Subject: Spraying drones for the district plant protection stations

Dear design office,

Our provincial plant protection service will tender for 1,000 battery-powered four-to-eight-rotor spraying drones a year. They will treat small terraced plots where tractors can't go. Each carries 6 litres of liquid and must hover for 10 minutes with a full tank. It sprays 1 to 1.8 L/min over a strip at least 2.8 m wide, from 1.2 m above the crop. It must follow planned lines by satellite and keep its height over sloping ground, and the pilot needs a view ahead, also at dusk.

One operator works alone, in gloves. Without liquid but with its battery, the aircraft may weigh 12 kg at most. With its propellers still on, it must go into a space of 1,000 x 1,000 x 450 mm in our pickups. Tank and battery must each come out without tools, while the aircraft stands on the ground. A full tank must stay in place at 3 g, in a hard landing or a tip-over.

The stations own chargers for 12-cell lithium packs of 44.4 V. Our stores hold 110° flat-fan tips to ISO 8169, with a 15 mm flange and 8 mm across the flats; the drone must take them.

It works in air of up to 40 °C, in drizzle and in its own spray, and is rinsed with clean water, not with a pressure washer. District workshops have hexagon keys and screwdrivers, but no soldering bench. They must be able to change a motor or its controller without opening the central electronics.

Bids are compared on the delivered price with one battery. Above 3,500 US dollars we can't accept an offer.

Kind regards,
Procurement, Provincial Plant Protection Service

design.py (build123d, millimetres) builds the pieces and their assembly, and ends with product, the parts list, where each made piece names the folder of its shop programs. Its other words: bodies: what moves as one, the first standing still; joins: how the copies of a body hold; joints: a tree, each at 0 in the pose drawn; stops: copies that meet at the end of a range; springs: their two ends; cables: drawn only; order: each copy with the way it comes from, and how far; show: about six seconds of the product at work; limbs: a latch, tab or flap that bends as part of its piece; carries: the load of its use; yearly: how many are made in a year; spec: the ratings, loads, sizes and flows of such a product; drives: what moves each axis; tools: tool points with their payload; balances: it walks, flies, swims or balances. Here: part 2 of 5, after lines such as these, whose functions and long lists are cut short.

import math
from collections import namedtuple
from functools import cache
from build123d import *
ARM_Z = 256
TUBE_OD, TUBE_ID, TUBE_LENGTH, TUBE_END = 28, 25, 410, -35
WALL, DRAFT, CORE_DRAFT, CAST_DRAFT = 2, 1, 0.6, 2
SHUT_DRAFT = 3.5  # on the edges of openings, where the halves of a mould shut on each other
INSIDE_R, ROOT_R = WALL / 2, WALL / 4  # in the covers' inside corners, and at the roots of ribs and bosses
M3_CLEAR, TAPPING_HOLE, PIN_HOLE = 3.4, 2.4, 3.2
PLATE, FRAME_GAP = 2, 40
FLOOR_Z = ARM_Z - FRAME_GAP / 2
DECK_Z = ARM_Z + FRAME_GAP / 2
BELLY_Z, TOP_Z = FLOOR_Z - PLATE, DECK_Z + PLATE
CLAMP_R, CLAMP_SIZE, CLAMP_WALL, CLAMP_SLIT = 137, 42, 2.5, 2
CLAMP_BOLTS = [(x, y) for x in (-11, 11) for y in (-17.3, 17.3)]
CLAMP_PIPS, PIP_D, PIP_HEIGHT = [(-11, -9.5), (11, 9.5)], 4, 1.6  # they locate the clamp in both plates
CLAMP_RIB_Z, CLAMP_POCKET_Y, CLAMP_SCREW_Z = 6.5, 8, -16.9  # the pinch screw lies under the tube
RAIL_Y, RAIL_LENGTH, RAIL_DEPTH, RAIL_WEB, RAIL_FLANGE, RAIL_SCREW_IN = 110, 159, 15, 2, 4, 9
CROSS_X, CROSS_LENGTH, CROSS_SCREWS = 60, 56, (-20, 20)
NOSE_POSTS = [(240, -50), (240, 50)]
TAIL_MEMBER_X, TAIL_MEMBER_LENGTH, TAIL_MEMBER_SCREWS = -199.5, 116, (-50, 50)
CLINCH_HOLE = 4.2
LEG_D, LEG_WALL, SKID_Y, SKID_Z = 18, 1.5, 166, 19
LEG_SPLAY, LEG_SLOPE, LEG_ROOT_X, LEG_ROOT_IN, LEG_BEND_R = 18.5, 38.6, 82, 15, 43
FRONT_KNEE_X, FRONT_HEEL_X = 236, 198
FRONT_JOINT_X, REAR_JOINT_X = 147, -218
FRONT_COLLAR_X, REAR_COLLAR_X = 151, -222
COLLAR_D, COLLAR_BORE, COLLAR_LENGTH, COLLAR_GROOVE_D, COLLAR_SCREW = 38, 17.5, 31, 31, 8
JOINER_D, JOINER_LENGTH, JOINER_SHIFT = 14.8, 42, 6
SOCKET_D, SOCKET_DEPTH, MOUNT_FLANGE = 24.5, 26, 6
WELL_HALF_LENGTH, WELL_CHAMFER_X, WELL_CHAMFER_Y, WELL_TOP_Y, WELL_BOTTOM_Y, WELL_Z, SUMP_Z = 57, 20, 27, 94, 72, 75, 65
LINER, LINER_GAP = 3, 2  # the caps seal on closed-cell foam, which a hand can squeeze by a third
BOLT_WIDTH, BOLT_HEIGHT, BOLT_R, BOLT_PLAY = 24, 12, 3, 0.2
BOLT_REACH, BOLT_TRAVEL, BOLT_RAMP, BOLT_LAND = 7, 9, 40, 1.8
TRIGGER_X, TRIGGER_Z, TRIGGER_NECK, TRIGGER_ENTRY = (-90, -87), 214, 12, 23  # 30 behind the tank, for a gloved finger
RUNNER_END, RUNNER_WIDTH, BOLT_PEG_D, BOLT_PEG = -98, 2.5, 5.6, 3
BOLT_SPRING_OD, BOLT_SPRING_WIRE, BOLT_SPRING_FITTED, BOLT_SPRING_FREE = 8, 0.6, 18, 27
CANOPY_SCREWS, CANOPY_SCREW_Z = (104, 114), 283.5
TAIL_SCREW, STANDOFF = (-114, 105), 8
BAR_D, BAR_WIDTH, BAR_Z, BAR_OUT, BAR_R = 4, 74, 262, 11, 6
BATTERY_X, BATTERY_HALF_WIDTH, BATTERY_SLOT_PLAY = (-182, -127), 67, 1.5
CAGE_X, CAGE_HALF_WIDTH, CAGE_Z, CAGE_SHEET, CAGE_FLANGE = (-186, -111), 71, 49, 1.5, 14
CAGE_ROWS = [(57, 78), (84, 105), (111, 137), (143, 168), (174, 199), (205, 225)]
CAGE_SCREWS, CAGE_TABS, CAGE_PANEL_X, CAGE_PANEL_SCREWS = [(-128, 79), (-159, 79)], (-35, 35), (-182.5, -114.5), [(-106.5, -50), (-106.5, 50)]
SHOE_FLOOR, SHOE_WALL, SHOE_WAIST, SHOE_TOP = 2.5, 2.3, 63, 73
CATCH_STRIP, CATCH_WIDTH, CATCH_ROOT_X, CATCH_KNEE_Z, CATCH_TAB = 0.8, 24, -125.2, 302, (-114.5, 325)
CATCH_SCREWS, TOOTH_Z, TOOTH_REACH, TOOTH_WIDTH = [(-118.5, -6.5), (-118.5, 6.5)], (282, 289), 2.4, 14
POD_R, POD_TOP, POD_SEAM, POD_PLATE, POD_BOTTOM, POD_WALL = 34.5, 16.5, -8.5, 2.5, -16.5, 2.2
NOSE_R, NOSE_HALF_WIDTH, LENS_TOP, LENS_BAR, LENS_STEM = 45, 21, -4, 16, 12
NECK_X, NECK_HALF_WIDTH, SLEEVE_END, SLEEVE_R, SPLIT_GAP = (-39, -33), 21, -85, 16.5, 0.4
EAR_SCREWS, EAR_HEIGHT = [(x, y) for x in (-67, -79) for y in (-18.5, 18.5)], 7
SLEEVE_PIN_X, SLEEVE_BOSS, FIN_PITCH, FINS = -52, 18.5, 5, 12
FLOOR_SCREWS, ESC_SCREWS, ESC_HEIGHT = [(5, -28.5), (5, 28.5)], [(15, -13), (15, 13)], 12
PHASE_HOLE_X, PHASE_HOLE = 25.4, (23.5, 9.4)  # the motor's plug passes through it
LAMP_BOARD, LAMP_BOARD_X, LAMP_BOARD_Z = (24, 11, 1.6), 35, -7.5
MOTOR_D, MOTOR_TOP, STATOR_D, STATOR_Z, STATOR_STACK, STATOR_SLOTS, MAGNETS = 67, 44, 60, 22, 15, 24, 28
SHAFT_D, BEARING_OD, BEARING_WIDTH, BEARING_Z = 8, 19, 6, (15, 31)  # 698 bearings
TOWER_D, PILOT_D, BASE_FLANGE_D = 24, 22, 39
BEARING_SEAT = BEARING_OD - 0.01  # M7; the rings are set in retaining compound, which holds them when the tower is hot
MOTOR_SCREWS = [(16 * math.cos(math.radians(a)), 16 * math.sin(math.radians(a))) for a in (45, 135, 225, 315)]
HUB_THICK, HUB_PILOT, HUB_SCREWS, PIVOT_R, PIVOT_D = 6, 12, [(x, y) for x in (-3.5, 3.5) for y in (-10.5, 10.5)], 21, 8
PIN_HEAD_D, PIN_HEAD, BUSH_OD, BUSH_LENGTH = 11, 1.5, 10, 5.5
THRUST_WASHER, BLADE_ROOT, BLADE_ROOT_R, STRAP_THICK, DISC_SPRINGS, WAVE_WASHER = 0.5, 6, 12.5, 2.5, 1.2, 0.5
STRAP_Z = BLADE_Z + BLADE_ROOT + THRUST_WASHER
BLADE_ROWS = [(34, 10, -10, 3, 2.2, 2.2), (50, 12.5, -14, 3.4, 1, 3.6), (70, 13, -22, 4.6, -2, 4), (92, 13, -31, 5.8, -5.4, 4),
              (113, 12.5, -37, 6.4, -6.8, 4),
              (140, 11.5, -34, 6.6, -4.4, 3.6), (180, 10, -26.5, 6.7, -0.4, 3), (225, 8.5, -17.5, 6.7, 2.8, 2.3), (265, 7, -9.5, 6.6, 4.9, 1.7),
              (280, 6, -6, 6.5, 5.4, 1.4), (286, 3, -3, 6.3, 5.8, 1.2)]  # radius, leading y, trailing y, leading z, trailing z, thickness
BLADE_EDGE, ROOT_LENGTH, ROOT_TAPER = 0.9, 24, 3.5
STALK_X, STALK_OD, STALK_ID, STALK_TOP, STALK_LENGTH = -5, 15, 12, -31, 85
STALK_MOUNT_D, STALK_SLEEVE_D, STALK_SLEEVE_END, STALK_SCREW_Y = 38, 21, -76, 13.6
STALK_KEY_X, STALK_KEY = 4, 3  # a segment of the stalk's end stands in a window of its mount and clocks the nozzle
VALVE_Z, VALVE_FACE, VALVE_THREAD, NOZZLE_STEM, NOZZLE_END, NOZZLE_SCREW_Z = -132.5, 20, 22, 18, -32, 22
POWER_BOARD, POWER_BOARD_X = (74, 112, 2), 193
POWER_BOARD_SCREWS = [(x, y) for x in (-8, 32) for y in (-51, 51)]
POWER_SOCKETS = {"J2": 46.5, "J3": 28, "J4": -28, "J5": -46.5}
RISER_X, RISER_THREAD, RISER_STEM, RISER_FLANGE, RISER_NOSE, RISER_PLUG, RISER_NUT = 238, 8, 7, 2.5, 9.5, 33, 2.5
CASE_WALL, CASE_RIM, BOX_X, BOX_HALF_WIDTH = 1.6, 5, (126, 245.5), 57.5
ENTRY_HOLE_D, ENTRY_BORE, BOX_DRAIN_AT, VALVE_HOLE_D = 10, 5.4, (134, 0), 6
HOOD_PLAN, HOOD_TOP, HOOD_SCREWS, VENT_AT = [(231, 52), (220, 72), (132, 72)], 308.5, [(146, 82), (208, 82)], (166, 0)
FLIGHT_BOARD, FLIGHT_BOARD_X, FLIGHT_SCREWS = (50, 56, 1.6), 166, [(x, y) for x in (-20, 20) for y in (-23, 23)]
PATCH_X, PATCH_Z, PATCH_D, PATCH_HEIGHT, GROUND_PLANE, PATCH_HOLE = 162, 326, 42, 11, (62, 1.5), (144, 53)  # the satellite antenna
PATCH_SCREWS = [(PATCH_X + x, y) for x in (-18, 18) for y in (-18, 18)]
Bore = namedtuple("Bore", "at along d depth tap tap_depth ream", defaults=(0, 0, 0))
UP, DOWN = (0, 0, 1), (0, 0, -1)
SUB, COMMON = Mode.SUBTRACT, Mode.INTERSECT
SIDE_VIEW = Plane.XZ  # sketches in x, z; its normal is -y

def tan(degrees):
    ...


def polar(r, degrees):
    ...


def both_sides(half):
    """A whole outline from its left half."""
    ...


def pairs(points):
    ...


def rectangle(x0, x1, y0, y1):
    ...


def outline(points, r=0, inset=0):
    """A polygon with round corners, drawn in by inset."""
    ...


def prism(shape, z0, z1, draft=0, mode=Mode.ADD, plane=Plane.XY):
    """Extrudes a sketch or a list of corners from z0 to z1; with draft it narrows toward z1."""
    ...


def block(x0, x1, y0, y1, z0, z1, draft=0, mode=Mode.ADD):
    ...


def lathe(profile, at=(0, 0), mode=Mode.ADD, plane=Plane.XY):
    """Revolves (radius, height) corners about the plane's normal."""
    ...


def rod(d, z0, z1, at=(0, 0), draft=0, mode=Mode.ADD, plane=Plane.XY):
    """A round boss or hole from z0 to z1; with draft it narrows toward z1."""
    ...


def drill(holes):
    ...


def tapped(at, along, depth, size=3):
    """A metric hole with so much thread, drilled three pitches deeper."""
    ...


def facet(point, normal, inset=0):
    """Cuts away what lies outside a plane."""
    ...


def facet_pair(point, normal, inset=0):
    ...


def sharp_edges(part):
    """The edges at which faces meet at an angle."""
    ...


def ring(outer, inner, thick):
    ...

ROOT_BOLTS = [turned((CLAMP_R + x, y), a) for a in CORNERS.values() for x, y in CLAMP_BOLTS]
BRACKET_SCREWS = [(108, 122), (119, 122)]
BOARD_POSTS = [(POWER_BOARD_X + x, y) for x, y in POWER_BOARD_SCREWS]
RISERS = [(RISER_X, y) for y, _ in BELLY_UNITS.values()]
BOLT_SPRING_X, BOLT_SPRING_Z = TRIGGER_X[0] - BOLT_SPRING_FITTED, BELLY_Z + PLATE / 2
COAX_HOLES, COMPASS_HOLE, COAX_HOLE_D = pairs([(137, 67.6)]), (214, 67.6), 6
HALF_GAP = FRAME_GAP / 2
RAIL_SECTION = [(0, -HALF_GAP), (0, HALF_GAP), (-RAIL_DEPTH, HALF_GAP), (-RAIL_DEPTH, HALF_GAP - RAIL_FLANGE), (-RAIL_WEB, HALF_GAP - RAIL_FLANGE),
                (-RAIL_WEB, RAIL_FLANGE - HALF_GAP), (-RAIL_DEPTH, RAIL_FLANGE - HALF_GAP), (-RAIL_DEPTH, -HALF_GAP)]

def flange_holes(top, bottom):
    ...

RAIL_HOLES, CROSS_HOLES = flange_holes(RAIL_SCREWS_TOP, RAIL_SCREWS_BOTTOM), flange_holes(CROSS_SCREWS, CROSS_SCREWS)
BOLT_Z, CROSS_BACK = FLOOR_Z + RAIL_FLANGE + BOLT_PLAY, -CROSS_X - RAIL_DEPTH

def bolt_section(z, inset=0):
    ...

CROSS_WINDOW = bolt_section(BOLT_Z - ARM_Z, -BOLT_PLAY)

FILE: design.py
def make_cross_member():
    """Both are alike."""
    with BuildPart() as member:
        prism(RAIL_SECTION, -CROSS_LENGTH / 2, CROSS_LENGTH / 2, plane=Plane.YZ)
        prism(CROSS_WINDOW, 0, RAIL_WEB, mode=SUB, plane=SIDE_VIEW)
        drill(CROSS_HOLES)
    return member.part


BOLT_TIP_X = BOLT_REACH - WELL_HALF_LENGTH
BOLT_SLOPE = ((BOLT_TIP_X, 0, BOLT_Z + BOLT_LAND), (1, 0, tan(BOLT_RAMP)))


def bolt_pockets():
    """They core the catch out from behind."""
    section = outline(rectangle(WALL / 2, BOLT_WIDTH / 2 - WALL, BOLT_Z + WALL, BOLT_Z + BOLT_HEIGHT - WALL), 1.5)
    with BuildPart() as pockets:
        prism(section, TRIGGER_X[0], BOLT_TIP_X - 4.5, CORE_DRAFT, plane=Plane.YZ)
        facet(*BOLT_SLOPE, WALL)
        fillet([edge for edge in sharp_edges(pockets.part) if edge.center().X > -CROSS_X - RAIL_WEB], INSIDE_R)
        mirror(about=Plane.XZ)
    return pockets.part


def make_tank_catch():
    """The tank pushes its ramp aside, and it springs over the ledge."""
    (back, front), half = TRIGGER_X, BOLT_WIDTH / 2
    with BuildSketch() as trigger:
        add(outline(rectangle(-half, half, TRIGGER_Z, BOLT_Z + BOLT_HEIGHT), BOLT_R))
        for side in (-1, 1):  # notches that run on the bottom plate
            add(outline(rectangle(side * TRIGGER_NECK / 2, side * half, BELLY_Z - 2 * BOLT_PLAY, FLOOR_Z)), mode=SUB)
    with BuildPart() as catch:
        prism(bolt_section(BOLT_Z), front, BOLT_TIP_X, CORE_DRAFT, plane=Plane.YZ)
        facet(*BOLT_SLOPE)
        prism(trigger.sketch, front, back, CORE_DRAFT, plane=Plane.YZ)
        for side in (-1, 1):  # runners; their front ends stop on the cross member
            runner = rectangle(side * (half - RUNNER_WIDTH), side * half, FLOOR_Z, BOLT_Z + WALL)
            for end in (CROSS_BACK, RUNNER_END):
                prism(runner, front, end, CORE_DRAFT, plane=Plane.YZ)
        root = catch.edges().filter_by(Axis.Y).filter_by_position(Axis.X, front - BOLT_PLAY, front + BOLT_PLAY)
        fillet(root.filter_by_position(Axis.Z, FLOOR_Z + 1, BOLT_Z + 1), INSIDE_R)  # where the trigger leaves the bolt
        rod(BOLT_PEG_D, back, back - BOLT_PEG, (0, BOLT_SPRING_Z), 5, plane=Plane.YZ)
        rod(BOLT_PEG_D / 2, back - BOLT_PEG, back + 0.5, (0, BOLT_SPRING_Z), 5, SUB, Plane.YZ)
        add(bolt_pockets(), mode=SUB)
    return catch.part


def make_catch_spring():
    return ring(BOLT_SPRING_OD, BOLT_SPRING_OD - 2 * BOLT_SPRING_WIRE, BOLT_SPRING_FITTED)


TAIL_MEMBER_HOLES = flange_holes(TAIL_MEMBER_SCREWS, TAIL_MEMBER_SCREWS) + [
    Bore((side * BAR_WIDTH / 2, 0, BAR_Z - ARM_Z), (0, -1, 0), BAR_D + 0.2, RAIL_WEB + 3) for side in (-1, 1)]


def make_tail_member():
    """Ties both plates behind the battery and carries the grab bar."""
    with BuildPart() as member:
        prism(RAIL_SECTION, -TAIL_MEMBER_LENGTH / 2, TAIL_MEMBER_LENGTH / 2, plane=Plane.YZ)
        drill(TAIL_MEMBER_HOLES)
    return member.part


CLAMP_INSIDE = CLAMP_SIZE / 2 - CLAMP_WALL
CLAMP_ROWS = [(CLAMP_WALL - HALF_GAP, -CLAMP_RIB_Z - 1), (1 - CLAMP_RIB_Z, CLAMP_RIB_Z - 1), (CLAMP_RIB_Z + 1, HALF_GAP - CLAMP_WALL)]
CLAMP_HOLES = [Bore((*at, side * HALF_GAP), (0, 0, -side), M3_CLEAR, HALF_GAP + 2) for at in CLAMP_BOLTS for side in (-1, 1)] + [
    Bore((CLAMP_SIZE / 2, 0, 0), (-1, 0, 0), TUBE_OD - 0.5, CLAMP_SIZE + 12, ream=TUBE_OD), tapped((0, 0, HALF_GAP), DOWN, 7.5),
    Bore((0, CLAMP_POCKET_Y, CLAMP_SCREW_Z), (0, -1, 0), M3_CLEAR, CLAMP_POCKET_Y + 0.5), tapped((0, 0, CLAMP_SCREW_Z), (0, -1, 0), CLAMP_POCKET_Y + 1.5)]


def clamp_notch():
    """Room for the pinch screw's head and its key."""
    return prism(rectangle(-3.7, 3.7, -HALF_GAP - 2, CLAMP_SCREW_Z + 3.6), -CLAMP_SIZE / 2 - 1, -CLAMP_POCKET_Y, CAST_DRAFT, Mode.PRIVATE, SIDE_VIEW)


def make_arm_clamp(machined=True):
    """The arm's root bracket. The frame's bolts pass through four solid columns; the slit under the tube is drawn shut by a screw of its own."""
    half, r = CLAMP_SIZE / 2, TUBE_OD / 2
    with BuildPart() as clamp:
        block(-half, half, -half, half, 0, HALF_GAP, DRAFT)
        with BuildPart(mode=SUB):
            for side in (-1, 1):
                prism(outline(rectangle(side * 5, side * CLAMP_INSIDE, -5.5, 5.5), 1.5), HALF_GAP, r, 3)
            rod(TUBE_OD + 2 * CLAMP_WALL, -half, half, mode=SUB, plane=Plane.YZ)
        for at in CLAMP_PIPS:
            lathe([(0, HALF_GAP), (PIP_D / 2, HALF_GAP), (PIP_D / 2, HALF_GAP + PIP_HEIGHT - 0.6), (PIP_D / 2 - 0.6, HALF_GAP + PIP_HEIGHT),
                   (0, HALF_GAP + PIP_HEIGHT)], at)
        mirror(about=Plane.XY)
        with BuildPart(mode=SUB):
            for z0, z1 in CLAMP_ROWS:
                prism(outline(rectangle(-CLAMP_INSIDE, CLAMP_INSIDE, z0, z1), 1.5), -half - 1, -CLAMP_POCKET_Y, CAST_DRAFT, plane=SIDE_VIEW)
            rod(TUBE_OD + 2 * CLAMP_WALL, -half, half, mode=SUB, plane=Plane.YZ)
            for x, y in CLAMP_BOLTS[1::2]:
                prism(outline([(x - 3.4, 4), (x + 3.4, 4), (x + 2.8, y + 3), (x - 2.8, y + 3)], 2), -HALF_GAP, HALF_GAP, mode=SUB)
            add(clamp_notch())
            mirror(about=Plane.XZ)
        lathe([(0, -half), (r + 0.8, -half), (r - 0.3, 1.1 - half), (r - 0.9, 0), (r - 0.3, half - 1.1), (r + 0.8, half), (0, half)], mode=SUB,
              plane=Plane.YZ)
        if machined:
            drill(CLAMP_HOLES)
            block(-half, half, -CLAMP_SLIT / 2, CLAMP_SLIT / 2, -HALF_GAP, 0, mode=SUB)
    return clamp.part


BRACKET_X, BRACKET_Y, BRACKET_SIZE, BRACKET_WALL, BRACKET_FOOT = (99, 124), 131.8, (15, 10.5), 3.8, 2.5
BRACKET_MIDDLE = sum(BRACKET_X) / 2
BRACKET_SECTION = [(0, 0), (0, BRACKET_SIZE[1]), (-BRACKET_WALL, BRACKET_SIZE[1]), (-BRACKET_WALL, BRACKET_FOOT), (-BRACKET_SIZE[0], BRACKET_FOOT),
                   (-BRACKET_SIZE[0], 0)]


def bracket_holes(hand):
    return [Bore((hand * (x - BRACKET_MIDDLE), y - BRACKET_Y, BRACKET_FOOT), DOWN, M3_CLEAR, 5) for x, y in BRACKET_SCREWS] + [
        tapped((hand * (x - BRACKET_MIDDLE), 0, CANOPY_SCREW_Z - TOP_Z), (0, -1, 0), BRACKET_WALL + 1.1) for x in CANOPY_SCREWS]


def make_canopy_bracket(hand=1):
    with BuildPart() as bracket:
        prism(BRACKET_SECTION, BRACKET_X[0] - BRACKET_MIDDLE, BRACKET_X[1] - BRACKET_MIDDLE, plane=Plane.YZ)
        drill(bracket_holes(hand))
    return bracket.part


def cage_windows():
    """Six rows of windows with a zigzag brace through them, in x and z."""
    x0, x1, middle = CAGE_X[0] + 6, CAGE_X[1] - 6, sum(CAGE_X) / 2
    with BuildSketch() as windows:
        for k, (z0, z1) in enumerate(CAGE_ROWS):
            lean = (1, 1, -1, -1)[k % 4] * 6
            low = middle + (12, 0, -12, 0)[k % 4]
            high = low - 2 * lean
            add(outline([(x0, z0), (low - 4, z0), (high - 4, z1), (x0, z1)], 4))
            add(outline([(low + 4, z0), (x1, z0), (x1, z1), (high + 4, z1)], 4))
    return windows.sketch


def cage_floor_cuts():
    with BuildSketch() as cuts:
        with Locations(*[(x + side * CAGE_SHEET / 2, y) for x, side in zip(CAGE_PANEL_X, (-1, 1)) for y in CAGE_TABS]):
            Rectangle(CAGE_SHEET + 0.2, CAGE_TAB + 0.2)
        with Locations(*[(sum(CAGE_X) / 2 - 4, y) for y in (-40, 0, 40)]):
            RectangleRounded(36, 30, 4)
    return cuts.sketch


CAGE_TAB, CAGE_EAR_X, CAGE_SHOULDER_Z = 20, (-166, -121), BELLY_Z - 4


def bent_strip(centre_line, thick=CAGE_SHEET, inside_r=CAGE_SHEET):
    """The section of bent sheet."""
    with BuildSketch() as strip:
        with BuildLine():
            FilletPolyline(*centre_line, radius=inside_r + thick / 2)
        trace(line_width=thick)
    return strip.sketch


def make_battery_cage():
    y, top, floor = CAGE_HALF_WIDTH - CAGE_SHEET / 2, BELLY_Z - CAGE_SHEET / 2, CAGE_Z + CAGE_SHEET / 2
    tip = CAGE_HALF_WIDTH + CAGE_FLANGE
    with BuildPart() as cage:
        extrude(Plane.YZ.offset(CAGE_X[0]) * bent_strip([(-tip, top), (-y, top), (-y, floor), (y, floor), (y, top), (tip, top)]),
                CAGE_X[1] - CAGE_X[0], dir=(1, 0, 0))
        for x0, x1 in zip((CAGE_X[0] - 1, CAGE_EAR_X[1]), (CAGE_EAR_X[0], CAGE_X[1] + 1)):
            block(x0, x1, -tip - 1, tip + 1, CAGE_SHOULDER_Z, BELLY_Z + 1, mode=SUB)
        extrude(SIDE_VIEW * cage_windows(), tip, both=True, mode=SUB)
        extrude(Plane.XY.offset(CAGE_Z) * cage_floor_cuts(), CAGE_SHEET, mode=SUB)
        for at in pairs(CAGE_SCREWS):
            rod(M3_CLEAR, BELLY_Z - 2, BELLY_Z, at, mode=SUB)
    return cage.part


PANEL_EAR_Y = 58
PANEL_SCREWS = [(x - CAGE_PANEL_X[1], y) for x, y in CAGE_PANEL_SCREWS]


def panel_face(top):
    """An end panel of the cage in y and z, up to a height; its tabs stand in the floor's slots."""
    y, floor = CAGE_HALF_WIDTH - CAGE_SHEET - 0.2, CAGE_Z + CAGE_SHEET
    with BuildSketch() as face:
        half = [(y - 2, floor), (y, floor + 2), (y, CAGE_SHOULDER_Z), (PANEL_EAR_Y, CAGE_SHOULDER_Z), (PANEL_EAR_Y, top)]
        add(outline([*half, *[(-a, b) for a, b in reversed(half)]]))
        for at in CAGE_TABS:
            add(outline(rectangle(at - CAGE_TAB / 2, at + CAGE_TAB / 2, CAGE_Z, floor + 1)))
        for z0, z1 in CAGE_ROWS:
            for at in (-42, 0, 42):
                add(outline(rectangle(at - 18, at + 18, z0, z1), 4), mode=SUB)
    return face.sketch


def make_cage_panel():
    x, top = CAGE_SHEET / 2, BELLY_Z - CAGE_SHEET / 2
    with BuildPart() as panel:
        extrude(Plane.YZ * panel_face(BELLY_Z), CAGE_FLANGE + CAGE_SHEET)
        extrude(SIDE_VIEW * bent_strip([(x, CAGE_Z), (x, top), (CAGE_FLANGE + CAGE_SHEET, top)]), CAGE_HALF_WIDTH, both=True, mode=COMMON)
        block(5, CAGE_FLANGE + 2 * CAGE_SHEET, -BOLT_WIDTH / 2 - 2, BOLT_WIDTH / 2 + 2, BELLY_Z - 2, BELLY_Z + 1, mode=SUB)  # clears the tank's catch
        for at in PANEL_SCREWS:
            rod(M3_CLEAR, BELLY_Z - 2, BELLY_Z, at, mode=SUB)
    return panel.part


SHOE_Z = CAGE_Z + CAGE_SHEET

BATTERY_Z = SHOE_Z + SHOE_FLOOR


def make_battery_shoe():
    """Cushions the battery's foot, and presses it back against the cage's rear panel."""
    x0, x1, y = CAGE_PANEL_X[0] + 0.1, BATTERY_X[1] - 0.4, BATTERY_HALF_WIDTH
    waist = [(x0 + 8, SHOE_TOP + 1), (x0 + 15, SHOE_WAIST), (x1 - 15, SHOE_WAIST), (x1 - 8, SHOE_TOP + 1)]
    with BuildPart() as shoe:
        block(x0, x1 + SHOE_WALL + 1, -y - SHOE_WALL - 0.1, y + SHOE_WALL + 0.1, SHOE_Z, SHOE_TOP, CORE_DRAFT)
        block(x1, CAGE_PANEL_X[1] - 0.1, 4 - y, y - 4, SHOE_Z, CAGE_ROWS[0][0] - 0.5, DRAFT)
        facet_pair((0, y + SHOE_WALL - CAGE_SHEET + 0.1, SHOE_Z), (0, 1, -1))
        prism(rectangle(x0 - 5, x1, -y, y), BATTERY_Z, SHOE_TOP, -CORE_DRAFT, SUB)
        prism(rectangle(x0 - 5, x1, -y, y), SHOE_TOP - 4, SHOE_TOP, -18, SUB)
        prism(waist, -y - 5, y + 5, mode=SUB, plane=SIDE_VIEW)
        prism(outline(rectangle(x0 + 14, x1 - 12, -50, 50), 4), BATTERY_Z, SHOE_Z, DRAFT, SUB)  # drain
    return shoe.part


CATCH_BEND_R = 4 * CATCH_STRIP
CATCH_LINE = [(CATCH_SCREWS[0][0] + 5, FLOOR_Z + CATCH_STRIP / 2), (CATCH_ROOT_X, FLOOR_Z + CATCH_STRIP / 2),
              (BATTERY_X[1] + 0.1, CATCH_KNEE_Z), CATCH_TAB]
CATCH_WINDOW = (TOOTH_WIDTH + 1.5, TOOTH_Z[0] - 1, TOOTH_Z[1] + 0.3)


def make_battery_catch():
    """A leaf whose window drops over the battery's tooth."""
    wide, z0, z1 = CATCH_WINDOW
    with BuildPart() as catch:
        extrude(SIDE_VIEW * bent_strip(CATCH_LINE, CATCH_STRIP, CATCH_BEND_R), CATCH_WIDTH / 2, both=True)
        prism(outline(rectangle(-wide / 2, wide / 2, z0, z1), 0.7), BATTERY_X[1] - 1, CATCH_ROOT_X + 1, mode=SUB, plane=Plane.YZ)
        for at in CATCH_SCREWS:
            rod(M3_CLEAR, FLOOR_Z, FLOOR_Z + CATCH_STRIP, at, mode=SUB)
    return catch.part


# ---------------------------------------------------------------- The boards and their dry room
ARM_PINS, ARM_PITCH, SIGNAL_PIN = 12.4 - POWER_BOARD[0] / 2, 7.2, 3.65  # XT60IPW sockets
TERMINAL_X, TERMINAL_Y, TERMINAL_SIZE, TERMINAL_HEIGHT = 8 - POWER_BOARD[0] / 2, 11, 13, 9  # M5 press-fit terminals, 180 A
TERMINAL_PINS, TERMINAL_PITCH, TERMINAL_PIN, TERMINAL_HOLE = 5, 2.54, 1.13, 1.475  # the corners of the square pins bite into the plated holes
LUG_SHEET, LUG_BARREL, LUG_REACH = 1.2, 7.5, 19
POWER_TOP = BELLY_Z + STANDOFF + POWER_BOARD[2]
POWER_EDGE, LUG_SEAT = POWER_BOARD_X - POWER_BOARD[0] / 2, POWER_TOP + TERMINAL_HEIGHT
ARM_PLUG_Z, LUG_LEAD_Z = POWER_TOP + 4.2, LUG_SEAT + LUG_BARREL / 2
BOX_PLAN, BOX_FLOOR, BOX_TOP = rectangle(*BOX_X, -BOX_HALF_WIDTH, BOX_HALF_WIDTH), FLOOR_Z + CASE_WALL, DECK_Z - LINER_GAP
BOX_FLARE = (BOX_TOP - BOX_FLOOR) * tan(CORE_DRAFT)
ENTRY_X = BOX_X[0] - CASE_WALL
ENTRIES = [(ENTRY_X - (z - BOX_FLOOR) * tan(CORE_DRAFT), y, z)
           for z, ys in ((ARM_PLUG_Z, POWER_SOCKETS.values()), (LUG_LEAD_Z, (-TERMINAL_Y, TERMINAL_Y))) for y in ys]
BOX_HOLES = [Bore(at, (1, 0, tan(CORE_DRAFT)), ENTRY_HOLE_D, CASE_WALL + 4) for at in ENTRIES]
BOX_GASKET, HOOD_GASKET = (BOX_PLAN, BOX_FLARE), (both_sides(HOOD_PLAN), 0)
CASE_R, CASE_FILLET, HOOD_Z = 2, CASE_WALL / 2, TOP_Z + LINER_GAP


def case_outline(plan, out):
    return outline(plan, CASE_R + out, -out)


@cache
def tub_body(inset=0):
    with BuildPart() as body:
        prism(case_outline(BOX_PLAN, BOX_FLARE + CASE_WALL - inset), BOX_TOP, FLOOR_Z + inset, CORE_DRAFT)
        fillet(body.faces().sort_by(Axis.Z)[0].edges(), CASE_FILLET + CASE_WALL - inset)
    return body.part


def make_power_box(drilled=True):
    """A tub round the power board, bedded on the bottom plate in sealant. Its ribs keep the main lugs apart and from turning.

    The six thick leads pass its rear wall in sealing grommets, and get their plugs and lugs afterwards. The drain valve lies lower than its floor.
    """
    with BuildPart() as tub:
        prism(case_outline(BOX_PLAN, BOX_FLARE + CASE_RIM), BOX_TOP - WALL, BOX_TOP)
        add(tub_body())
        fillet(tub.edges(Select.NEW).filter_by_position(Axis.Z, FLOOR_Z, BOX_TOP - 1), CASE_FILLET)
        add(tub_body(CASE_WALL), mode=SUB)
        for y in (side * (TERMINAL_Y + way * (LUG_BARREL / 2 + 1.2)) for side in (-1, 1) for way in (-1, 1)):
            block(POWER_EDGE - 15, POWER_EDGE - 2, y - CASE_WALL / 2, y + CASE_WALL / 2, BOX_FLOOR, LUG_LEAD_Z + 3, CORE_DRAFT)
        fillet([e for e in tub.edges().filter_by(Axis.X) if e.length < 15 and e.center().Z < BOX_FLOOR + 1], ROOT_R)
        for points, d in ((BOARD_POSTS, CLINCH_HOLE + 0.4), (NOSE_POSTS, 6.8), ([BOX_DRAIN_AT], 13)):
            for at in points:
                rod(d, FLOOR_Z, BOX_FLOOR, at, mode=SUB)
        with BuildSketch(Plane.XY.offset(FLOOR_Z)), Locations((RISER_X, (RISERS[0][1] + RISERS[-1][1]) / 2)):
            SlotCenterToCenter(RISERS[-1][1] - RISERS[0][1], RISER_THREAD + 5, rotation=90)
        extrude(amount=CASE_WALL, mode=SUB)
        if drilled:
            drill(BOX_HOLES)
    return tub.part


def make_case_gasket(plan, out):
    with BuildPart() as gasket:
        prism(case_outline(plan, out + CASE_RIM), 0, LINER)
        prism(case_outline(plan, out), 0, LINER, mode=SUB)
    return gasket.part


@cache
def hood_body(inset=0):
    with BuildPart() as body:
        prism(case_outline(both_sides(HOOD_PLAN), CASE_WALL - inset), HOOD_Z, HOOD_TOP - inset, DRAFT)
        facet_pair((222, 73, HOOD_TOP - 12), (0.55, 0.55, 0.63), inset)  # clears the canopy
        fillet([e for e in sharp_edges(body.part) if e.center().Z > HOOD_Z + 1], CASE_FILLET + CASE_WALL - inset)
    return body.part


def make_controller_cover():
    """Stands over the hatch and the avionics on a gasket; a membrane in its roof lets the barometer breathe.

    Four posts hold the satellite antenna up under the canopy's roof, where a full tank masks only the low sky astern.
    """
    with BuildPart() as cover:
        add(hood_body())
        prism(case_outline(both_sides(HOOD_PLAN), CASE_RIM), HOOD_Z, HOOD_Z + WALL)
        fillet(cover.edges(Select.NEW).filter_by_position(Axis.Z, HOOD_Z + 1, HOOD_TOP), CASE_FILLET)
        for x, y in pairs(HOOD_SCREWS):
            with BuildSketch(mode=Mode.PRIVATE) as ear:
                SlotCenterPoint((x, y - math.copysign(2.5, y)), (x, y), 8)
            prism(ear.sketch, HOOD_Z, HOOD_Z + WALL)
            rod(7, TOP_Z, HOOD_Z, (x, y))
            rod(M3_CLEAR, TOP_Z, HOOD_Z + WALL, (x, y), mode=SUB)
        for at in PATCH_SCREWS:
            rod(6.4, HOOD_TOP - CASE_WALL / 2, PATCH_Z, at, CORE_DRAFT)
            fillet(cover.edges(Select.NEW), CASE_FILLET)
            rod(TAPPING_HOLE, PATCH_Z, HOOD_TOP + 2, at, 0.5, SUB)
        rod(COAX_HOLE_D + 5, HOOD_TOP, HOOD_TOP + PLATE - CASE_WALL, PATCH_HOLE)
        rod(COAX_HOLE_D, HOOD_TOP - CASE_WALL, HOOD_TOP + 1, PATCH_HOLE, mode=SUB)
        add(hood_body(CASE_WALL), mode=SUB)
        rod(4, HOOD_TOP - CASE_WALL, HOOD_TOP, VENT_AT, mode=SUB)
    return cover.part


def board(size, holes):
    with BuildPart() as bare:
        with BuildSketch():
            RectangleRounded(size[0], size[1], 2)
            if holes:
                with Locations(*holes):
                    Circle(1.6, mode=SUB)
        extrude(amount=size[2])
    return bare.part


def make_power_board():
    with BuildPart() as bare:
        add(board(POWER_BOARD, POWER_BOARD_SCREWS))
        with Locations(*[(ARM_PINS, y, POWER_BOARD[2]) for y in POWER_SOCKETS.values()]), GridLocations(0, ARM_PITCH, 1, 2):
            Hole(2.7 / 2)
        with Locations(*[(TERMINAL_X, y, POWER_BOARD[2]) for y in (-TERMINAL_Y, TERMINAL_Y)]):
            with GridLocations(TERMINAL_PITCH, TERMINAL_PITCH, TERMINAL_PINS, TERMINAL_PINS):
                Hole(TERMINAL_HOLE / 2)
        with BuildSketch(), Locations(*[(ARM_PINS - SIGNAL_PIN, y) for y in POWER_SOCKETS.values()]):
            SlotOverall(2, 1, rotation=90)
        extrude(amount=POWER_BOARD[2], mode=SUB)
    return bare.part


def make_flight_board():
    return board(FLIGHT_BOARD, FLIGHT_SCREWS)


def make_lamp_board():
    return board(LAMP_BOARD, [])


# ---------------------------------------------------------------- Landing gear; a leg lies in its own x-y plane, with the skid's axis as x
LEG_HEIGHT = (BELLY_Z - SKID_Z) / math.cos(math.radians(LEG_SPLAY))
LEG_ROOT_Y = SKID_Y - (BELLY_Z - SKID_Z) * tan(LEG_SPLAY)
LEG_RUN, LEG_DROP = polar(1, LEG_SLOPE)
LEG_HEADING = math.degrees(math.atan2(LEG_DROP * math.sin(math.radians(LEG_SPLAY)), LEG_RUN))
LEG_DIP = math.degrees(math.asin(LEG_DROP * math.cos(math.radians(LEG_SPLAY))))
LEG_PIN = LEG_ROOT_IN + 14


def leg_point(end, along, aside=0):
    return end * (LEG_ROOT_X + along * LEG_RUN - aside * LEG_DROP), LEG_HEIGHT - along * LEG_DROP - aside * LEG_RUN


LEG_CORNERS = {1: [leg_point(1, LEG_ROOT_IN), leg_point(1, (FRONT_KNEE_X - LEG_ROOT_X) / LEG_RUN), (FRONT_HEEL_X, 0), (FRONT_JOINT_X, 0)],
               -1: [leg_point(-1, LEG_ROOT_IN), leg_point(-1, LEG_HEIGHT / LEG_DROP), (REAR_JOINT_X, 0)]}
COLLAR_X = {1: FRONT_COLLAR_X, -1: REAR_COLLAR_X}


def skid_hole(x):
    return Bore((x, LEG_D / 2, 0), (0, -1, 0), M3_CLEAR, 5)


def leg_holes(end):
    return [skid_hole(COLLAR_X[end] + end * COLLAR_SCREW), Bore((*leg_point(end, LEG_PIN, LEG_D / 2), 0), (end * LEG_DROP, LEG_RUN, 0), PIN_HOLE, 5)]


def leg(end):
    with BuildPart() as tube:
        with BuildLine():
            path = FilletPolyline(*LEG_CORNERS[end], radius=LEG_BEND_R)
        with BuildSketch(Plane(path @ 0, z_dir=path % 0)):
            Circle(LEG_D / 2)
            Circle(LEG_D / 2 - LEG_WALL, mode=SUB)
        sweep()
        drill(leg_holes(end))
    return tube.part


def make_front_leg():
    return leg(1)


def make_rear_leg():
    return leg(-1)


SKID_HOLES = [skid_hole(x - end * COLLAR_SCREW) for end, x in COLLAR_X.items()]
SKID_ENDS = (REAR_JOINT_X + 0.2, FRONT_JOINT_X - 0.2)


def make_skid_tube():
    with BuildPart() as tube:
        rod(LEG_D, *SKID_ENDS, plane=Plane.YZ)
        rod(LEG_D - 2 * LEG_WALL, *SKID_ENDS, mode=SUB, plane=Plane.YZ)
        drill(SKID_HOLES)
    return tube.part


JOINER_BORE, JOINER_ENDS = 7, (-JOINER_LENGTH / 2 - JOINER_SHIFT, JOINER_LENGTH / 2 - JOINER_SHIFT)
JOINER_HOLES = [tapped((0, JOINER_D / 2, z), (0, -1, 0), 5.5) for z in (-COLLAR_SCREW, COLLAR_SCREW)]


def make_skid_joiner():
    """Lies inside the leg and the skid tube."""
    r, (z0, z1) = JOINER_D / 2, JOINER_ENDS
    with BuildPart() as joiner:
        lathe([(JOINER_BORE / 2, z0), (r - 0.8, z0), (r, z0 + 0.8), (r, z1 - 0.8), (r - 0.8, z1), (JOINER_BORE / 2, z1)])
        drill(JOINER_HOLES)
    return joiner.part


def make_skid_collar():
    r, groove, end = COLLAR_D / 2, COLLAR_GROOVE_D / 2, COLLAR_LENGTH / 2
    half = [(r, 5.8), (groove, 6.2), (groove, 10), (r, 10.4), (r, end - 2.5), (r - 2.5, end - 0.3), (COLLAR_BORE / 2, end)]
    with BuildPart() as collar:
        lathe([*half, *[(a, -b) for a, b in reversed(half)]], plane=Plane.YZ)
        for x in (-COLLAR_SCREW, COLLAR_SCREW):
            rod(7, -r - 1, -5, (x, 0), 2, SUB, SIDE_VIEW)
    return collar.part


MOUNT_OUTLINE = [(-15, -8), (10, -26), (19, -26), (41, -14), (41, 13.5), (20, 23.5), (11, 23.5), (-15, 11)]
MOUNT_AXIS = Plane((0, 0, 0), x_dir=(0, 1, 0), z_dir=(polar(1, LEG_DIP)[0], 0, -polar(1, LEG_DIP)[1]))
MOUNT_PLACE = Pos(LEG_ROOT_X, LEG_ROOT_Y, BELLY_Z) * Rot(0, 0, LEG_HEADING)
SOCKET_MOUTH = LEG_ROOT_IN + SOCKET_DEPTH


def skid_place(side):
    return Pos(0, side * SKID_Y, SKID_Z) * Rot(90 + side * LEG_SPLAY, 0, 0)


def mount_holes(hand=1):
    pin = Plane(MOUNT_PLACE.inverse() * skid_place(1) * Plane((*leg_point(1, LEG_PIN, SOCKET_D / 2), 0), z_dir=(LEG_DROP, LEG_RUN, 0)).location)
    holes = [tapped(tuple((MOUNT_PLACE.inverse() * Pos(*at, BELLY_Z)).position), DOWN, 12) for at in ROOT_BOLTS[:4]]
    holes += [Bore(tuple(MOUNT_AXIS.z_dir * SOCKET_MOUTH), tuple(-MOUNT_AXIS.z_dir), LEG_D + 0.1, SOCKET_DEPTH + (LEG_D + 0.1) / 2 / tan(59)),
              tapped(tuple(pin.origin), tuple(pin.z_dir), 4.5)]
    return [h._replace(at=(h.at[0], hand * h.at[1], h.at[2]), along=(h.along[0], hand * h.along[1], h.along[2])) for h in holes]


def socket_section(r):
    """Round about the socket's axis, and open with draft toward the flange."""
    with BuildSketch(MOUNT_AXIS.offset(-15)) as section:
        with BuildLine():
            arc = CenterArc((0, 0), r, 183, 174)
            Polyline(arc @ 1, (r + 2.1, 40), (-r - 2.1, 40), arc @ 0)
        make_face()
    return section.sketch


def mount_trough(hand=1):
    """Cores the socket out between the bolts."""
    plan = [(-10, -9), (25, -9), (29.5, -5.5), (37.5, -5.5), (37.5, 9), (5, 9), (0.5, 3.8), (-10, 3.8)]
    with BuildPart() as trough:
        extrude(socket_section(7.8), SOCKET_MOUTH + 15 - 3.5)
        prism(outline([(x, hand * y) for x, y in plan], 2.5), 0, -32, CAST_DRAFT, COMMON)
    return trough.part


def make_leg_mount(hand=1, drilled=True):
    """A socket for the leg; its flange is the nut plate of the arm clamp above it."""
    with BuildPart() as mount:
        extrude(socket_section(SOCKET_D / 2), SOCKET_MOUTH + 15)
        facet((0, 0, 0), UP)
        facet((40.5, 0, 0), (1, 0, -tan(CAST_DRAFT)))
        facet((-14.5, 0, 0), (-1, 0, -tan(CAST_DRAFT)))
        prism(outline(MOUNT_OUTLINE, 4), 0, -MOUNT_FLANGE, CAST_DRAFT)
        add(mount_trough(), mode=SUB)
        if hand < 0:
            mirror(about=Plane.XZ, mode=Mode.REPLACE)
        if drilled:
            drill(mount_holes(hand))
    return mount.part


# ---------------------------------------------------------------- Motor pod
POD_CEILING = POD_TOP - 3.5
NECK_PLAN = [(-14, 31), (NECK_X[0], NECK_HALF_WIDTH - 2.5)]


@cache
def pod_body(inset=0):
    top = POD_CEILING if inset else POD_TOP
    with BuildPart() as body:
        lathe([(0, POD_SEAM), (NOSE_R - inset, POD_SEAM), (NOSE_R - 0.5 - inset, 6 - inset / 3), (NOSE_R - 8.4 - inset / 5, top), (0, top)])
        prism(outline(rectangle(10, 50, -NOSE_HALF_WIDTH, NOSE_HALF_WIDTH), 0, inset), POD_SEAM, top, CAST_DRAFT, COMMON)
        rod(2 * (POD_R - inset), POD_SEAM, top, draft=1.5)
        prism(outline(both_sides(NECK_PLAN), 0, inset), POD_SEAM, top, 1.5)
        if inset:
            facet((NECK_X[1], 0, 0), (-1, 0, tan(CAST_DRAFT)))
    return body.part


def sleeve_half(side):
    """Half of the clamp on the arm's end, with its ribs and ears."""
    with BuildPart() as sleeve:
        rod(2 * SLEEVE_R, SLEEVE_END, NECK_X[0] + 3, plane=Plane.YZ)
        block(SLEEVE_END, NECK_X[0] + 4, -25, 25, side * SPLIT_GAP, side * 20, CAST_DRAFT, COMMON)
        rib = block(-1.1, 1.1, -18.5, 18.5, side * SPLIT_GAP, side * 9, CAST_DRAFT, Mode.PRIVATE)
        with Locations((-51, 0)), GridLocations(4, 0, 5, 1):
            add(rib)
        if side > 0:
            shoulder_rib = block(-1.1, 1.1, -14.5, 14.5, SPLIT_GAP, 14.5, CAST_DRAFT, Mode.PRIVATE)
            with Locations((-69, 0)), GridLocations(4, 0, 8, 1):
                add(shoulder_rib)
        prism(outline(rectangle(SLEEVE_END + 1.5, -62.5, -22.5, 22.5), 3.5), side * SPLIT_GAP, side * EAR_HEIGHT, CAST_DRAFT)
    return sleeve.part


def tube_seat():
    return lathe([(0, SLEEVE_END - 1), (TUBE_OD / 2 + 1.5, SLEEVE_END - 1), (TUBE_OD / 2, SLEEVE_END + 0.5), (TUBE_OD / 2, TUBE_END - 0.2),
                  (TUBE_ID / 2, TUBE_END + 0.2), (TUBE_ID / 2, NECK_X[1] + 1.5), (0, NECK_X[1] + 1.5)], mode=SUB, plane=Plane.YZ)


def lens_window():
    return block(34, 70, -LENS_BAR - 0.4, LENS_BAR + 0.4, POD_SEAM, LENS_TOP + 0.1, SHUT_DRAFT, SUB)


def lens_notch():
    return block(40.3, 70, -LENS_STEM - 0.6, LENS_STEM + 0.6, POD_SEAM, POD_BOTTOM, SHUT_DRAFT, SUB)


POD_STEP = [(-120, POD_SEAM - 1), (NECK_X[1] + 0.5, POD_SEAM - 1), (NECK_X[1] + 0.1, SPLIT_GAP), (-120, SPLIT_GAP)]
POD_HOLES = [*(tapped((*at, SPLIT_GAP), UP, EAR_HEIGHT + 0.6) for at in EAR_SCREWS), *(tapped((*at, POD_SEAM), UP, 7) for at in FLOOR_SCREWS),
             tapped((SLEEVE_PIN_X, 0, SLEEVE_BOSS), DOWN, 6)]
POD_STOCK = 0.5


def phase_hole():
    with BuildSketch() as slot, Locations((PHASE_HOLE_X, 0)):
        SlotOverall(*PHASE_HOLE, rotation=90)
    return prism(slot.sketch, POD_CEILING, POD_TOP + POD_STOCK, 3, Mode.PRIVATE)


def make_motor_pod(machined=True):
    with BuildPart() as pod:
        add(pod_body())
        if not machined:
            extrude(pod_body().faces().sort_by(Axis.Z)[-1], POD_STOCK)
        add(sleeve_half(1))
        rod(7.2, TUBE_OD / 2, SLEEVE_BOSS, (SLEEVE_PIN_X, 0), CAST_DRAFT)
        with BuildPart(mode=SUB):
            add(pod_body(POD_WALL))
            for x, y in FLOOR_SCREWS:
                with BuildSketch(mode=Mode.PRIVATE) as boss:
                    SlotCenterPoint((x, y * 1.2), (x, y), 7.6)
                prism(boss.sketch, POD_CEILING, POD_SEAM, 1.5, SUB)
        prism(POD_STEP, -30, 30, mode=SUB, plane=SIDE_VIEW)
        tube_seat()
        lens_window()
        add(phase_hole(), mode=SUB)
        rod(PILOT_D + 0.05 if machined else PILOT_D - 1, POD_CEILING, POD_TOP + 1, draft=0 if machined else 3, mode=SUB)
        if machined:
            for at in MOTOR_SCREWS:
                rod(M3_CLEAR, POD_CEILING, POD_TOP, at, mode=SUB)
            drill(POD_HOLES)
    return pod.part


POD_UNDER = POD_SEAM - POD_PLATE
STALK_SCREWS = [(STALK_X, y) for y in (-STALK_SCREW_Y, STALK_SCREW_Y)]
FLOOR_HOLES = [Bore((*at, -SPLIT_GAP), DOWN, M3_CLEAR, 9) for at in EAR_SCREWS] + [Bore((*at, POD_SEAM), DOWN, M3_CLEAR, 5) for at in FLOOR_SCREWS] + [
    tapped((*at, POD_SEAM), DOWN, 9) for at in ESC_SCREWS + STALK_SCREWS]


def make_pod_floor(drilled=True):
    """Closes the pod, cools the speed controller and is the clamp's lower half."""
    with BuildPart() as floor:
        lathe([(0, POD_SEAM), (NOSE_R, POD_SEAM), (NOSE_R - 0.3, POD_BOTTOM), (0, POD_BOTTOM)])
        block(31, 50, -NOSE_HALF_WIDTH, NOSE_HALF_WIDTH, POD_SEAM, POD_BOTTOM, CAST_DRAFT, COMMON)
        rod(2 * POD_R, POD_SEAM, POD_UNDER, draft=CAST_DRAFT)
        prism(both_sides(NECK_PLAN), POD_SEAM, POD_UNDER, CAST_DRAFT)
        block(20, 33, -NOSE_HALF_WIDTH + 0.2, NOSE_HALF_WIDTH - 0.2, POD_SEAM, POD_UNDER, CAST_DRAFT)
        facet((NECK_X[1] + 0.1, 0, 0), (-1, 0, 0))
        fins = []
        for k in range(FINS):
            x = FIN_PITCH * (k - (FINS - 1) / 2)
            y = min(math.sqrt(POD_R ** 2 - (abs(x) + 1.1) ** 2) - 0.3, 24 if abs(x - FLOOR_SCREWS[0][0]) < FIN_PITCH else POD_R)
            fins.append(block(x - 1.1, x + 1.1, -y, y, POD_UNDER + 0.1, POD_BOTTOM, 3, Mode.PRIVATE))
        add(fins)
        for x, y in ESC_SCREWS + STALK_SCREWS:
            block(x - 3, x + 3, y - 3.5, y + 3.5, POD_UNDER + 0.1, POD_BOTTOM, 3)
        with BuildPart():
            prism(both_sides([(NECK_X[1] + 2, NECK_HALF_WIDTH + 1.2), NECK_PLAN[1]]), -SPLIT_GAP, POD_BOTTOM, 1.5)
            prism([(NECK_X[1] - 0.1, 0), (NECK_X[1] + 0.3, POD_SEAM), (NECK_X[1] + 5, POD_SEAM), (NECK_X[1] + 5, 0)], -30, 30, mode=SUB,
                  plane=SIDE_VIEW)
            block(NECK_X[1] + 0.3, NECK_X[1] + 5, -30, 30, POD_UNDER, POD_BOTTOM - 1, -3, SUB)
        add(sleeve_half(-1))
        tube_seat()
        block(-24.8, -0.2, -4.6, 4.6, POD_BOTTOM, POD_SEAM, 3, SUB)  # way for the hose
        block(33, 41.5, -14.5, 14.5, POD_SEAM, POD_BOTTOM + 2, 3, SUB)  # room for the lamp
        lens_notch()
        if drilled:
            drill(FLOOR_HOLES)
    return floor.part


def make_lamp_lens():
    stem, low = LENS_STEM, POD_BOTTOM
    with BuildPart() as lens:
        half = [(stem, low), (stem, POD_SEAM), (LENS_BAR, POD_SEAM), (LENS_BAR, LENS_TOP)]
        prism([*half, *[(-y, z) for y, z in reversed(half)]], 36, 46, plane=Plane.YZ)
        lathe([(NOSE_R - 2.4, low - 1), (NOSE_R, low - 1), (NOSE_R, 0), (NOSE_R - 2.4, 0)], mode=COMMON)
        for y in (-10.4, 10.4):  # legs that carry the lamp board
            prism(rectangle(y - 1, y + 1, -12.5, LENS_TOP - 0.5), 42.5, LAMP_BOARD_X + LAMP_BOARD[2], DRAFT, plane=Plane.YZ)
    return lens.part


# ---------------------------------------------------------------- Motor and propeller
BASE_TOP, TOWER_TOP = STATOR_Z - 0.7, BEARING_Z[1] + BEARING_WIDTH
BASE_SHOULDER_D = 16.5
BASE_HOLES = [tapped((*at, POD_TOP), UP, 6) for at in MOTOR_SCREWS]


def make_motor_base():
    """Carries the stator outside and both bearings inside."""
    seat, shoulder, (low, high) = BEARING_SEAT / 2, BASE_SHOULDER_D / 2, BEARING_Z
    with BuildPart() as base:
        lathe([(seat + 0.3, low), (PILOT_D / 2 - 0.3, low), (PILOT_D / 2, low + 0.3), (PILOT_D / 2, POD_TOP), (BASE_FLANGE_D / 2, POD_TOP),
               (BASE_FLANGE_D / 2, BASE_TOP), (TOWER_D / 2 + 1.2, BASE_TOP),
               (TOWER_D / 2 + 1.2, STATOR_Z), (TOWER_D / 2, STATOR_Z), (TOWER_D / 2, TOWER_TOP - 0.5), (TOWER_D / 2 - 0.5, TOWER_TOP),
               (seat + 0.3, TOWER_TOP), (seat, TOWER_TOP - 0.3),
               (seat, high), (shoulder, high), (shoulder, low + BEARING_WIDTH), (seat, low + BEARING_WIDTH), (seat, low + 0.3)])
        drill(BASE_HOLES)
    return base.part


RING_TOP, RING_ID, BELL_WEB = 41.5, 64.4, 39.8
BELL_UNDERSIDE = [(SHAFT_D / 2, TOWER_TOP + WAVE_WASHER), (5.6, TOWER_TOP + WAVE_WASHER), (6.3, 38.2), (15, 38.2), (17.5, BELL_WEB),
                  (RING_ID / 2 - 0.3, BELL_WEB), (RING_ID / 2, BELL_WEB + 0.3),
                  (RING_ID / 2, RING_TOP), (MOTOR_D / 2 - 0.5, RING_TOP), (MOTOR_D / 2, RING_TOP + 0.5)]
BELL_HOLES = [tapped((*at, MOTOR_TOP), DOWN, 7) for at in HUB_SCREWS]


def make_motor_bell():
    r = MOTOR_D / 2
    with BuildPart() as bell:
        lathe([*BELL_UNDERSIDE, (r, MOTOR_TOP - 0.4), (r - 0.4, MOTOR_TOP), (SHAFT_D / 2, MOTOR_TOP)])
        drill(BELL_HOLES)
    return bell.part


SHAFT_HEAD_D, SHAFT_HEAD, SHAFT_PRESS = HUB_PILOT - 0.02, 4, SHAFT_D + 0.04
SHAFT_JOURNAL = SHAFT_D - 0.01  # the inner rings slide on it with nothing between them, so the wave washer loads the balls of both
SHAFT_HOLE = tapped((0, 0, BEARING_Z[0]), UP, 9, 4)


def make_motor_shaft():
    """Pressed into the bell."""
    top, low, step = MOTOR_TOP + SHAFT_HEAD, BEARING_Z[0], TOWER_TOP + WAVE_WASHER + 0.3
    with BuildPart() as shaft:
        lathe([(0, low), (SHAFT_JOURNAL / 2 - 0.4, low), (SHAFT_JOURNAL / 2, low + 0.4), (SHAFT_JOURNAL / 2, step), (SHAFT_PRESS / 2, step + 0.3),
               (SHAFT_PRESS / 2, MOTOR_TOP),
               (SHAFT_HEAD_D / 2, MOTOR_TOP), (SHAFT_HEAD_D / 2, top - 0.4), (SHAFT_HEAD_D / 2 - 0.4, top), (0, top)])
        drill([SHAFT_HOLE])
    return shaft.part


PIVOTS = [(-PIVOT_R, 0), (PIVOT_R, 0)]
PIN_TOP, PIN_PRESS, PIN_JOURNAL = STRAP_Z + STRAP_THICK + DISC_SPRINGS - MOTOR_TOP, PIVOT_D + 0.04, PIVOT_D - 0.03
PIN_END_D, PIN_STEP = PIVOT_D - 0.08, STRAP_Z - 0.3 - MOTOR_TOP  # the eased ends take 0.08 of error in the pitch; hub and strap are reamed to 0.02
PIN_SEAT_D, PIN_SEAT = PIN_HEAD_D + 1, PIN_HEAD + 0.1
PIVOT_HOLE = tapped((0, 0, PIN_TOP), DOWN, 9.5, 5)


def make_propeller_hub(machined=True):
    with BuildPart() as hub:
        prism(outline(both_sides([(PIVOT_R + 9.5, 6), (8, 14.5), (-8, 14.5), (-PIVOT_R - 9.5, 6)]), 5), 0, HUB_THICK)
        if machined:
            rod(HUB_PILOT, 0, HUB_THICK, mode=SUB)
            for at in HUB_SCREWS:
                rod(M3_CLEAR, 0, HUB_THICK, at, mode=SUB)
            for at in PIVOTS:
                rod(PIVOT_D, 0, HUB_THICK, at, mode=SUB)
                rod(PIN_SEAT_D, 0, PIN_SEAT, at, mode=SUB)
    return hub.part

def make_pivot_pin():
    """Pressed into the hub from below and held by the strap, so it bears the blade's pull of 1.8 kN in double shear.."""
    head, low = PIN_HEAD_D / 2, PIN_SEAT - PIN_HEAD
    with BuildPart() as pin:
        lathe([(0, low), (head - 0.3, low), (head, low + 0.3), (head, PIN_SEAT), (PIN_PRESS / 2, PIN_SEAT), (PIN_PRESS / 2, HUB_THICK - 0.3),
               (PIN_JOURNAL / 2, HUB_THICK), (PIN_JOURNAL / 2, PIN_STEP - 0.2), (PIN_END_D / 2, PIN_STEP), (PIN_END_D / 2, PIN_TOP - 0.3),
               (PIN_END_D / 2 - 0.3, PIN_TOP), (0, PIN_TOP)])
        drill([PIVOT_HOLE])
    return pin.part


def make_hub_strap(machined=True):
    with BuildPart() as strap:
        with BuildSketch():
            Rectangle(2 * PIVOT_R, 11)
            with Locations(*PIVOTS):
                Circle(8)
            fillet(vertices().filter_by_position(Axis.X, -PIVOT_R + 1, PIVOT_R - 1).filter_by(lambda v: abs(v.Y) > 5), 4)
            with GridLocations(9.5, 0, 3, 1):
                SlotOverall(6.5, 5, mode=SUB)
        extrude(amount=STRAP_THICK)
        if machined:
            for at in PIVOTS:
                rod(PIVOT_D, 0, STRAP_THICK, at, mode=SUB)
    return strap.part


def blade_section(radius, lead_y, trail_y, lead_z, trail_z, thick):
    """A cambered aerofoil with a small land on both edges."""
    chord = lead_y - trail_y

    def skin(side):
        stations = ((0, 0), (0.1, 0.7), (0.3, 1), (0.65, 0.65), (1, 0))
        return [(lead_y - chord * s, lead_z + (trail_z - lead_z) * s + 0.1 * chord * s * (1 - s) + side * (BLADE_EDGE + (thick - BLADE_EDGE) * f) / 2)
                for s, f in stations]

    with BuildSketch() as section:
        with BuildLine():
            upper, lower = Spline(*skin(1)), Spline(*skin(-1)[::-1])
            Line(upper @ 1, lower @ 0)
            Line(lower @ 1, upper @ 0)
        make_face()
    return Plane.YZ.offset(radius - PIVOT_R) * section.face()


@cache
def make_blade(hand=1):
    """Turns anticlockwise for hand 1."""
    with BuildPart() as blade:
        loft([blade_section(*row) for row in BLADE_ROWS])
        with BuildSketch(Plane.XY.offset(BLADE_ROOT / 2)):
            with BuildLine():
                eye = CenterArc((0, 0), BLADE_ROOT_R, 90 - ROOT_TAPER, 180 + 2 * ROOT_TAPER)
                end = CenterArc((ROOT_LENGTH, 0), BLADE_ROOT_R - ROOT_LENGTH * polar(1, ROOT_TAPER)[1], ROOT_TAPER - 90, 180 - 2 * ROOT_TAPER)
                Line(eye @ 1, end @ 0)
                Line(end @ 1, eye @ 0)
            make_face()
        extrude(amount=BLADE_ROOT / 2, both=True, taper=CORE_DRAFT)
        rod(BUSH_OD, 0, BLADE_ROOT, mode=SUB)
        if hand < 0:
            mirror(about=Plane.XZ, mode=Mode.REPLACE)
    return blade.part


# ---------------------------------------------------------------- Nozzle
MOUNT_HOLES = [Bore((0, 0, STALK_SLEEVE_END), UP, STALK_OD + 0.1, STALK_TOP - STALK_SLEEVE_END + (STALK_OD + 0.1) / 2 / tan(59))]


def stalk_keyway():
    with BuildPart() as window:
        rod(STALK_OD + 0.3, STALK_TOP - 0.5, STALK_TOP + STALK_KEY)
        facet((STALK_KEY_X - 0.1, 0, 0), (-1, 0, 0))
    return window.part


def make_stalk_mount(drilled=True):
    r, sleeve = STALK_MOUNT_D / 2, STALK_SLEEVE_D / 2
    with BuildPart() as mount:
        lathe([(r, POD_BOTTOM), (r - 0.03, POD_BOTTOM - 1.6), (r - 2, STALK_TOP), (sleeve + 0.2, STALK_TOP), (sleeve - 0.2, STALK_SLEEVE_END),
               (STALK_OD / 2 - 0.1, STALK_SLEEVE_END), (STALK_OD / 2 - 0.6, STALK_TOP),
               (5, STALK_TOP + 1), (5, STALK_TOP + 2.5), (r - 3.8, STALK_TOP + 2.5), (r - 2.1, POD_BOTTOM)])
        for side in (-1, 1):
            rod(6.6, STALK_TOP + 1, POD_BOTTOM, (0, side * STALK_SCREW_Y), DRAFT)
            rod(M3_CLEAR + 0.1, POD_BOTTOM, STALK_TOP, (0, side * STALK_SCREW_Y), CORE_DRAFT, SUB)
        add(stalk_keyway(), mode=SUB)
        if drilled:
            drill(MOUNT_HOLES)
    return mount.part


STALK_SLOT, STALK_SLOT_AT = (18, 6), -57
STALK_SCREW_Z = VALVE_Z + NOZZLE_SCREW_Z - STALK_TOP
STALK_HOLE = tapped((-STALK_OD / 2, 0, STALK_SCREW_Z), (1, 0, 0), 3)  # its screw is a peg, loaded in shear: 0.2 N m and thread locker


def make_stalk():
    with BuildPart() as stalk:
        rod(STALK_OD, -STALK_LENGTH, STALK_KEY)
        rod(STALK_ID, -STALK_LENGTH, STALK_KEY, mode=SUB)
        block(-STALK_OD, STALK_KEY_X, -STALK_OD, STALK_OD, 0, STALK_KEY, mode=SUB)
        with BuildSketch(Plane.YZ):
            with Locations((0, STALK_SLOT_AT)):
                SlotOverall(*STALK_SLOT, rotation=90)
        extrude(amount=-STALK_OD, mode=SUB)
        drill([STALK_HOLE])
    return stalk.part


VALVE = Plane((0, 0, 0), x_dir=(0, 1, 0), z_dir=(-1, 0, 0))  # the valve points to the middle of the aircraft
NOZZLE_SOCKET = STALK_TOP - STALK_LENGTH - VALVE_Z
NOZZLE_TOP, NOZZLE_BOSS, FITTING_THREAD, FITTING_HEIGHT = 31.5, 10.8, 4, 17
NOZZLE_HOLES = [Bore((0, 0, NOZZLE_SOCKET), DOWN, 2.6, NOZZLE_SOCKET - 4.5), tapped((0, 0, NOZZLE_SOCKET), DOWN, FITTING_THREAD + 1.5, 5),
                Bore((0, 0, -9), UP, 3.2, 9.5), Bore((-NOZZLE_BOSS, 0, NOZZLE_SCREW_Z), (1, 0, 0), 3.2, 6)]
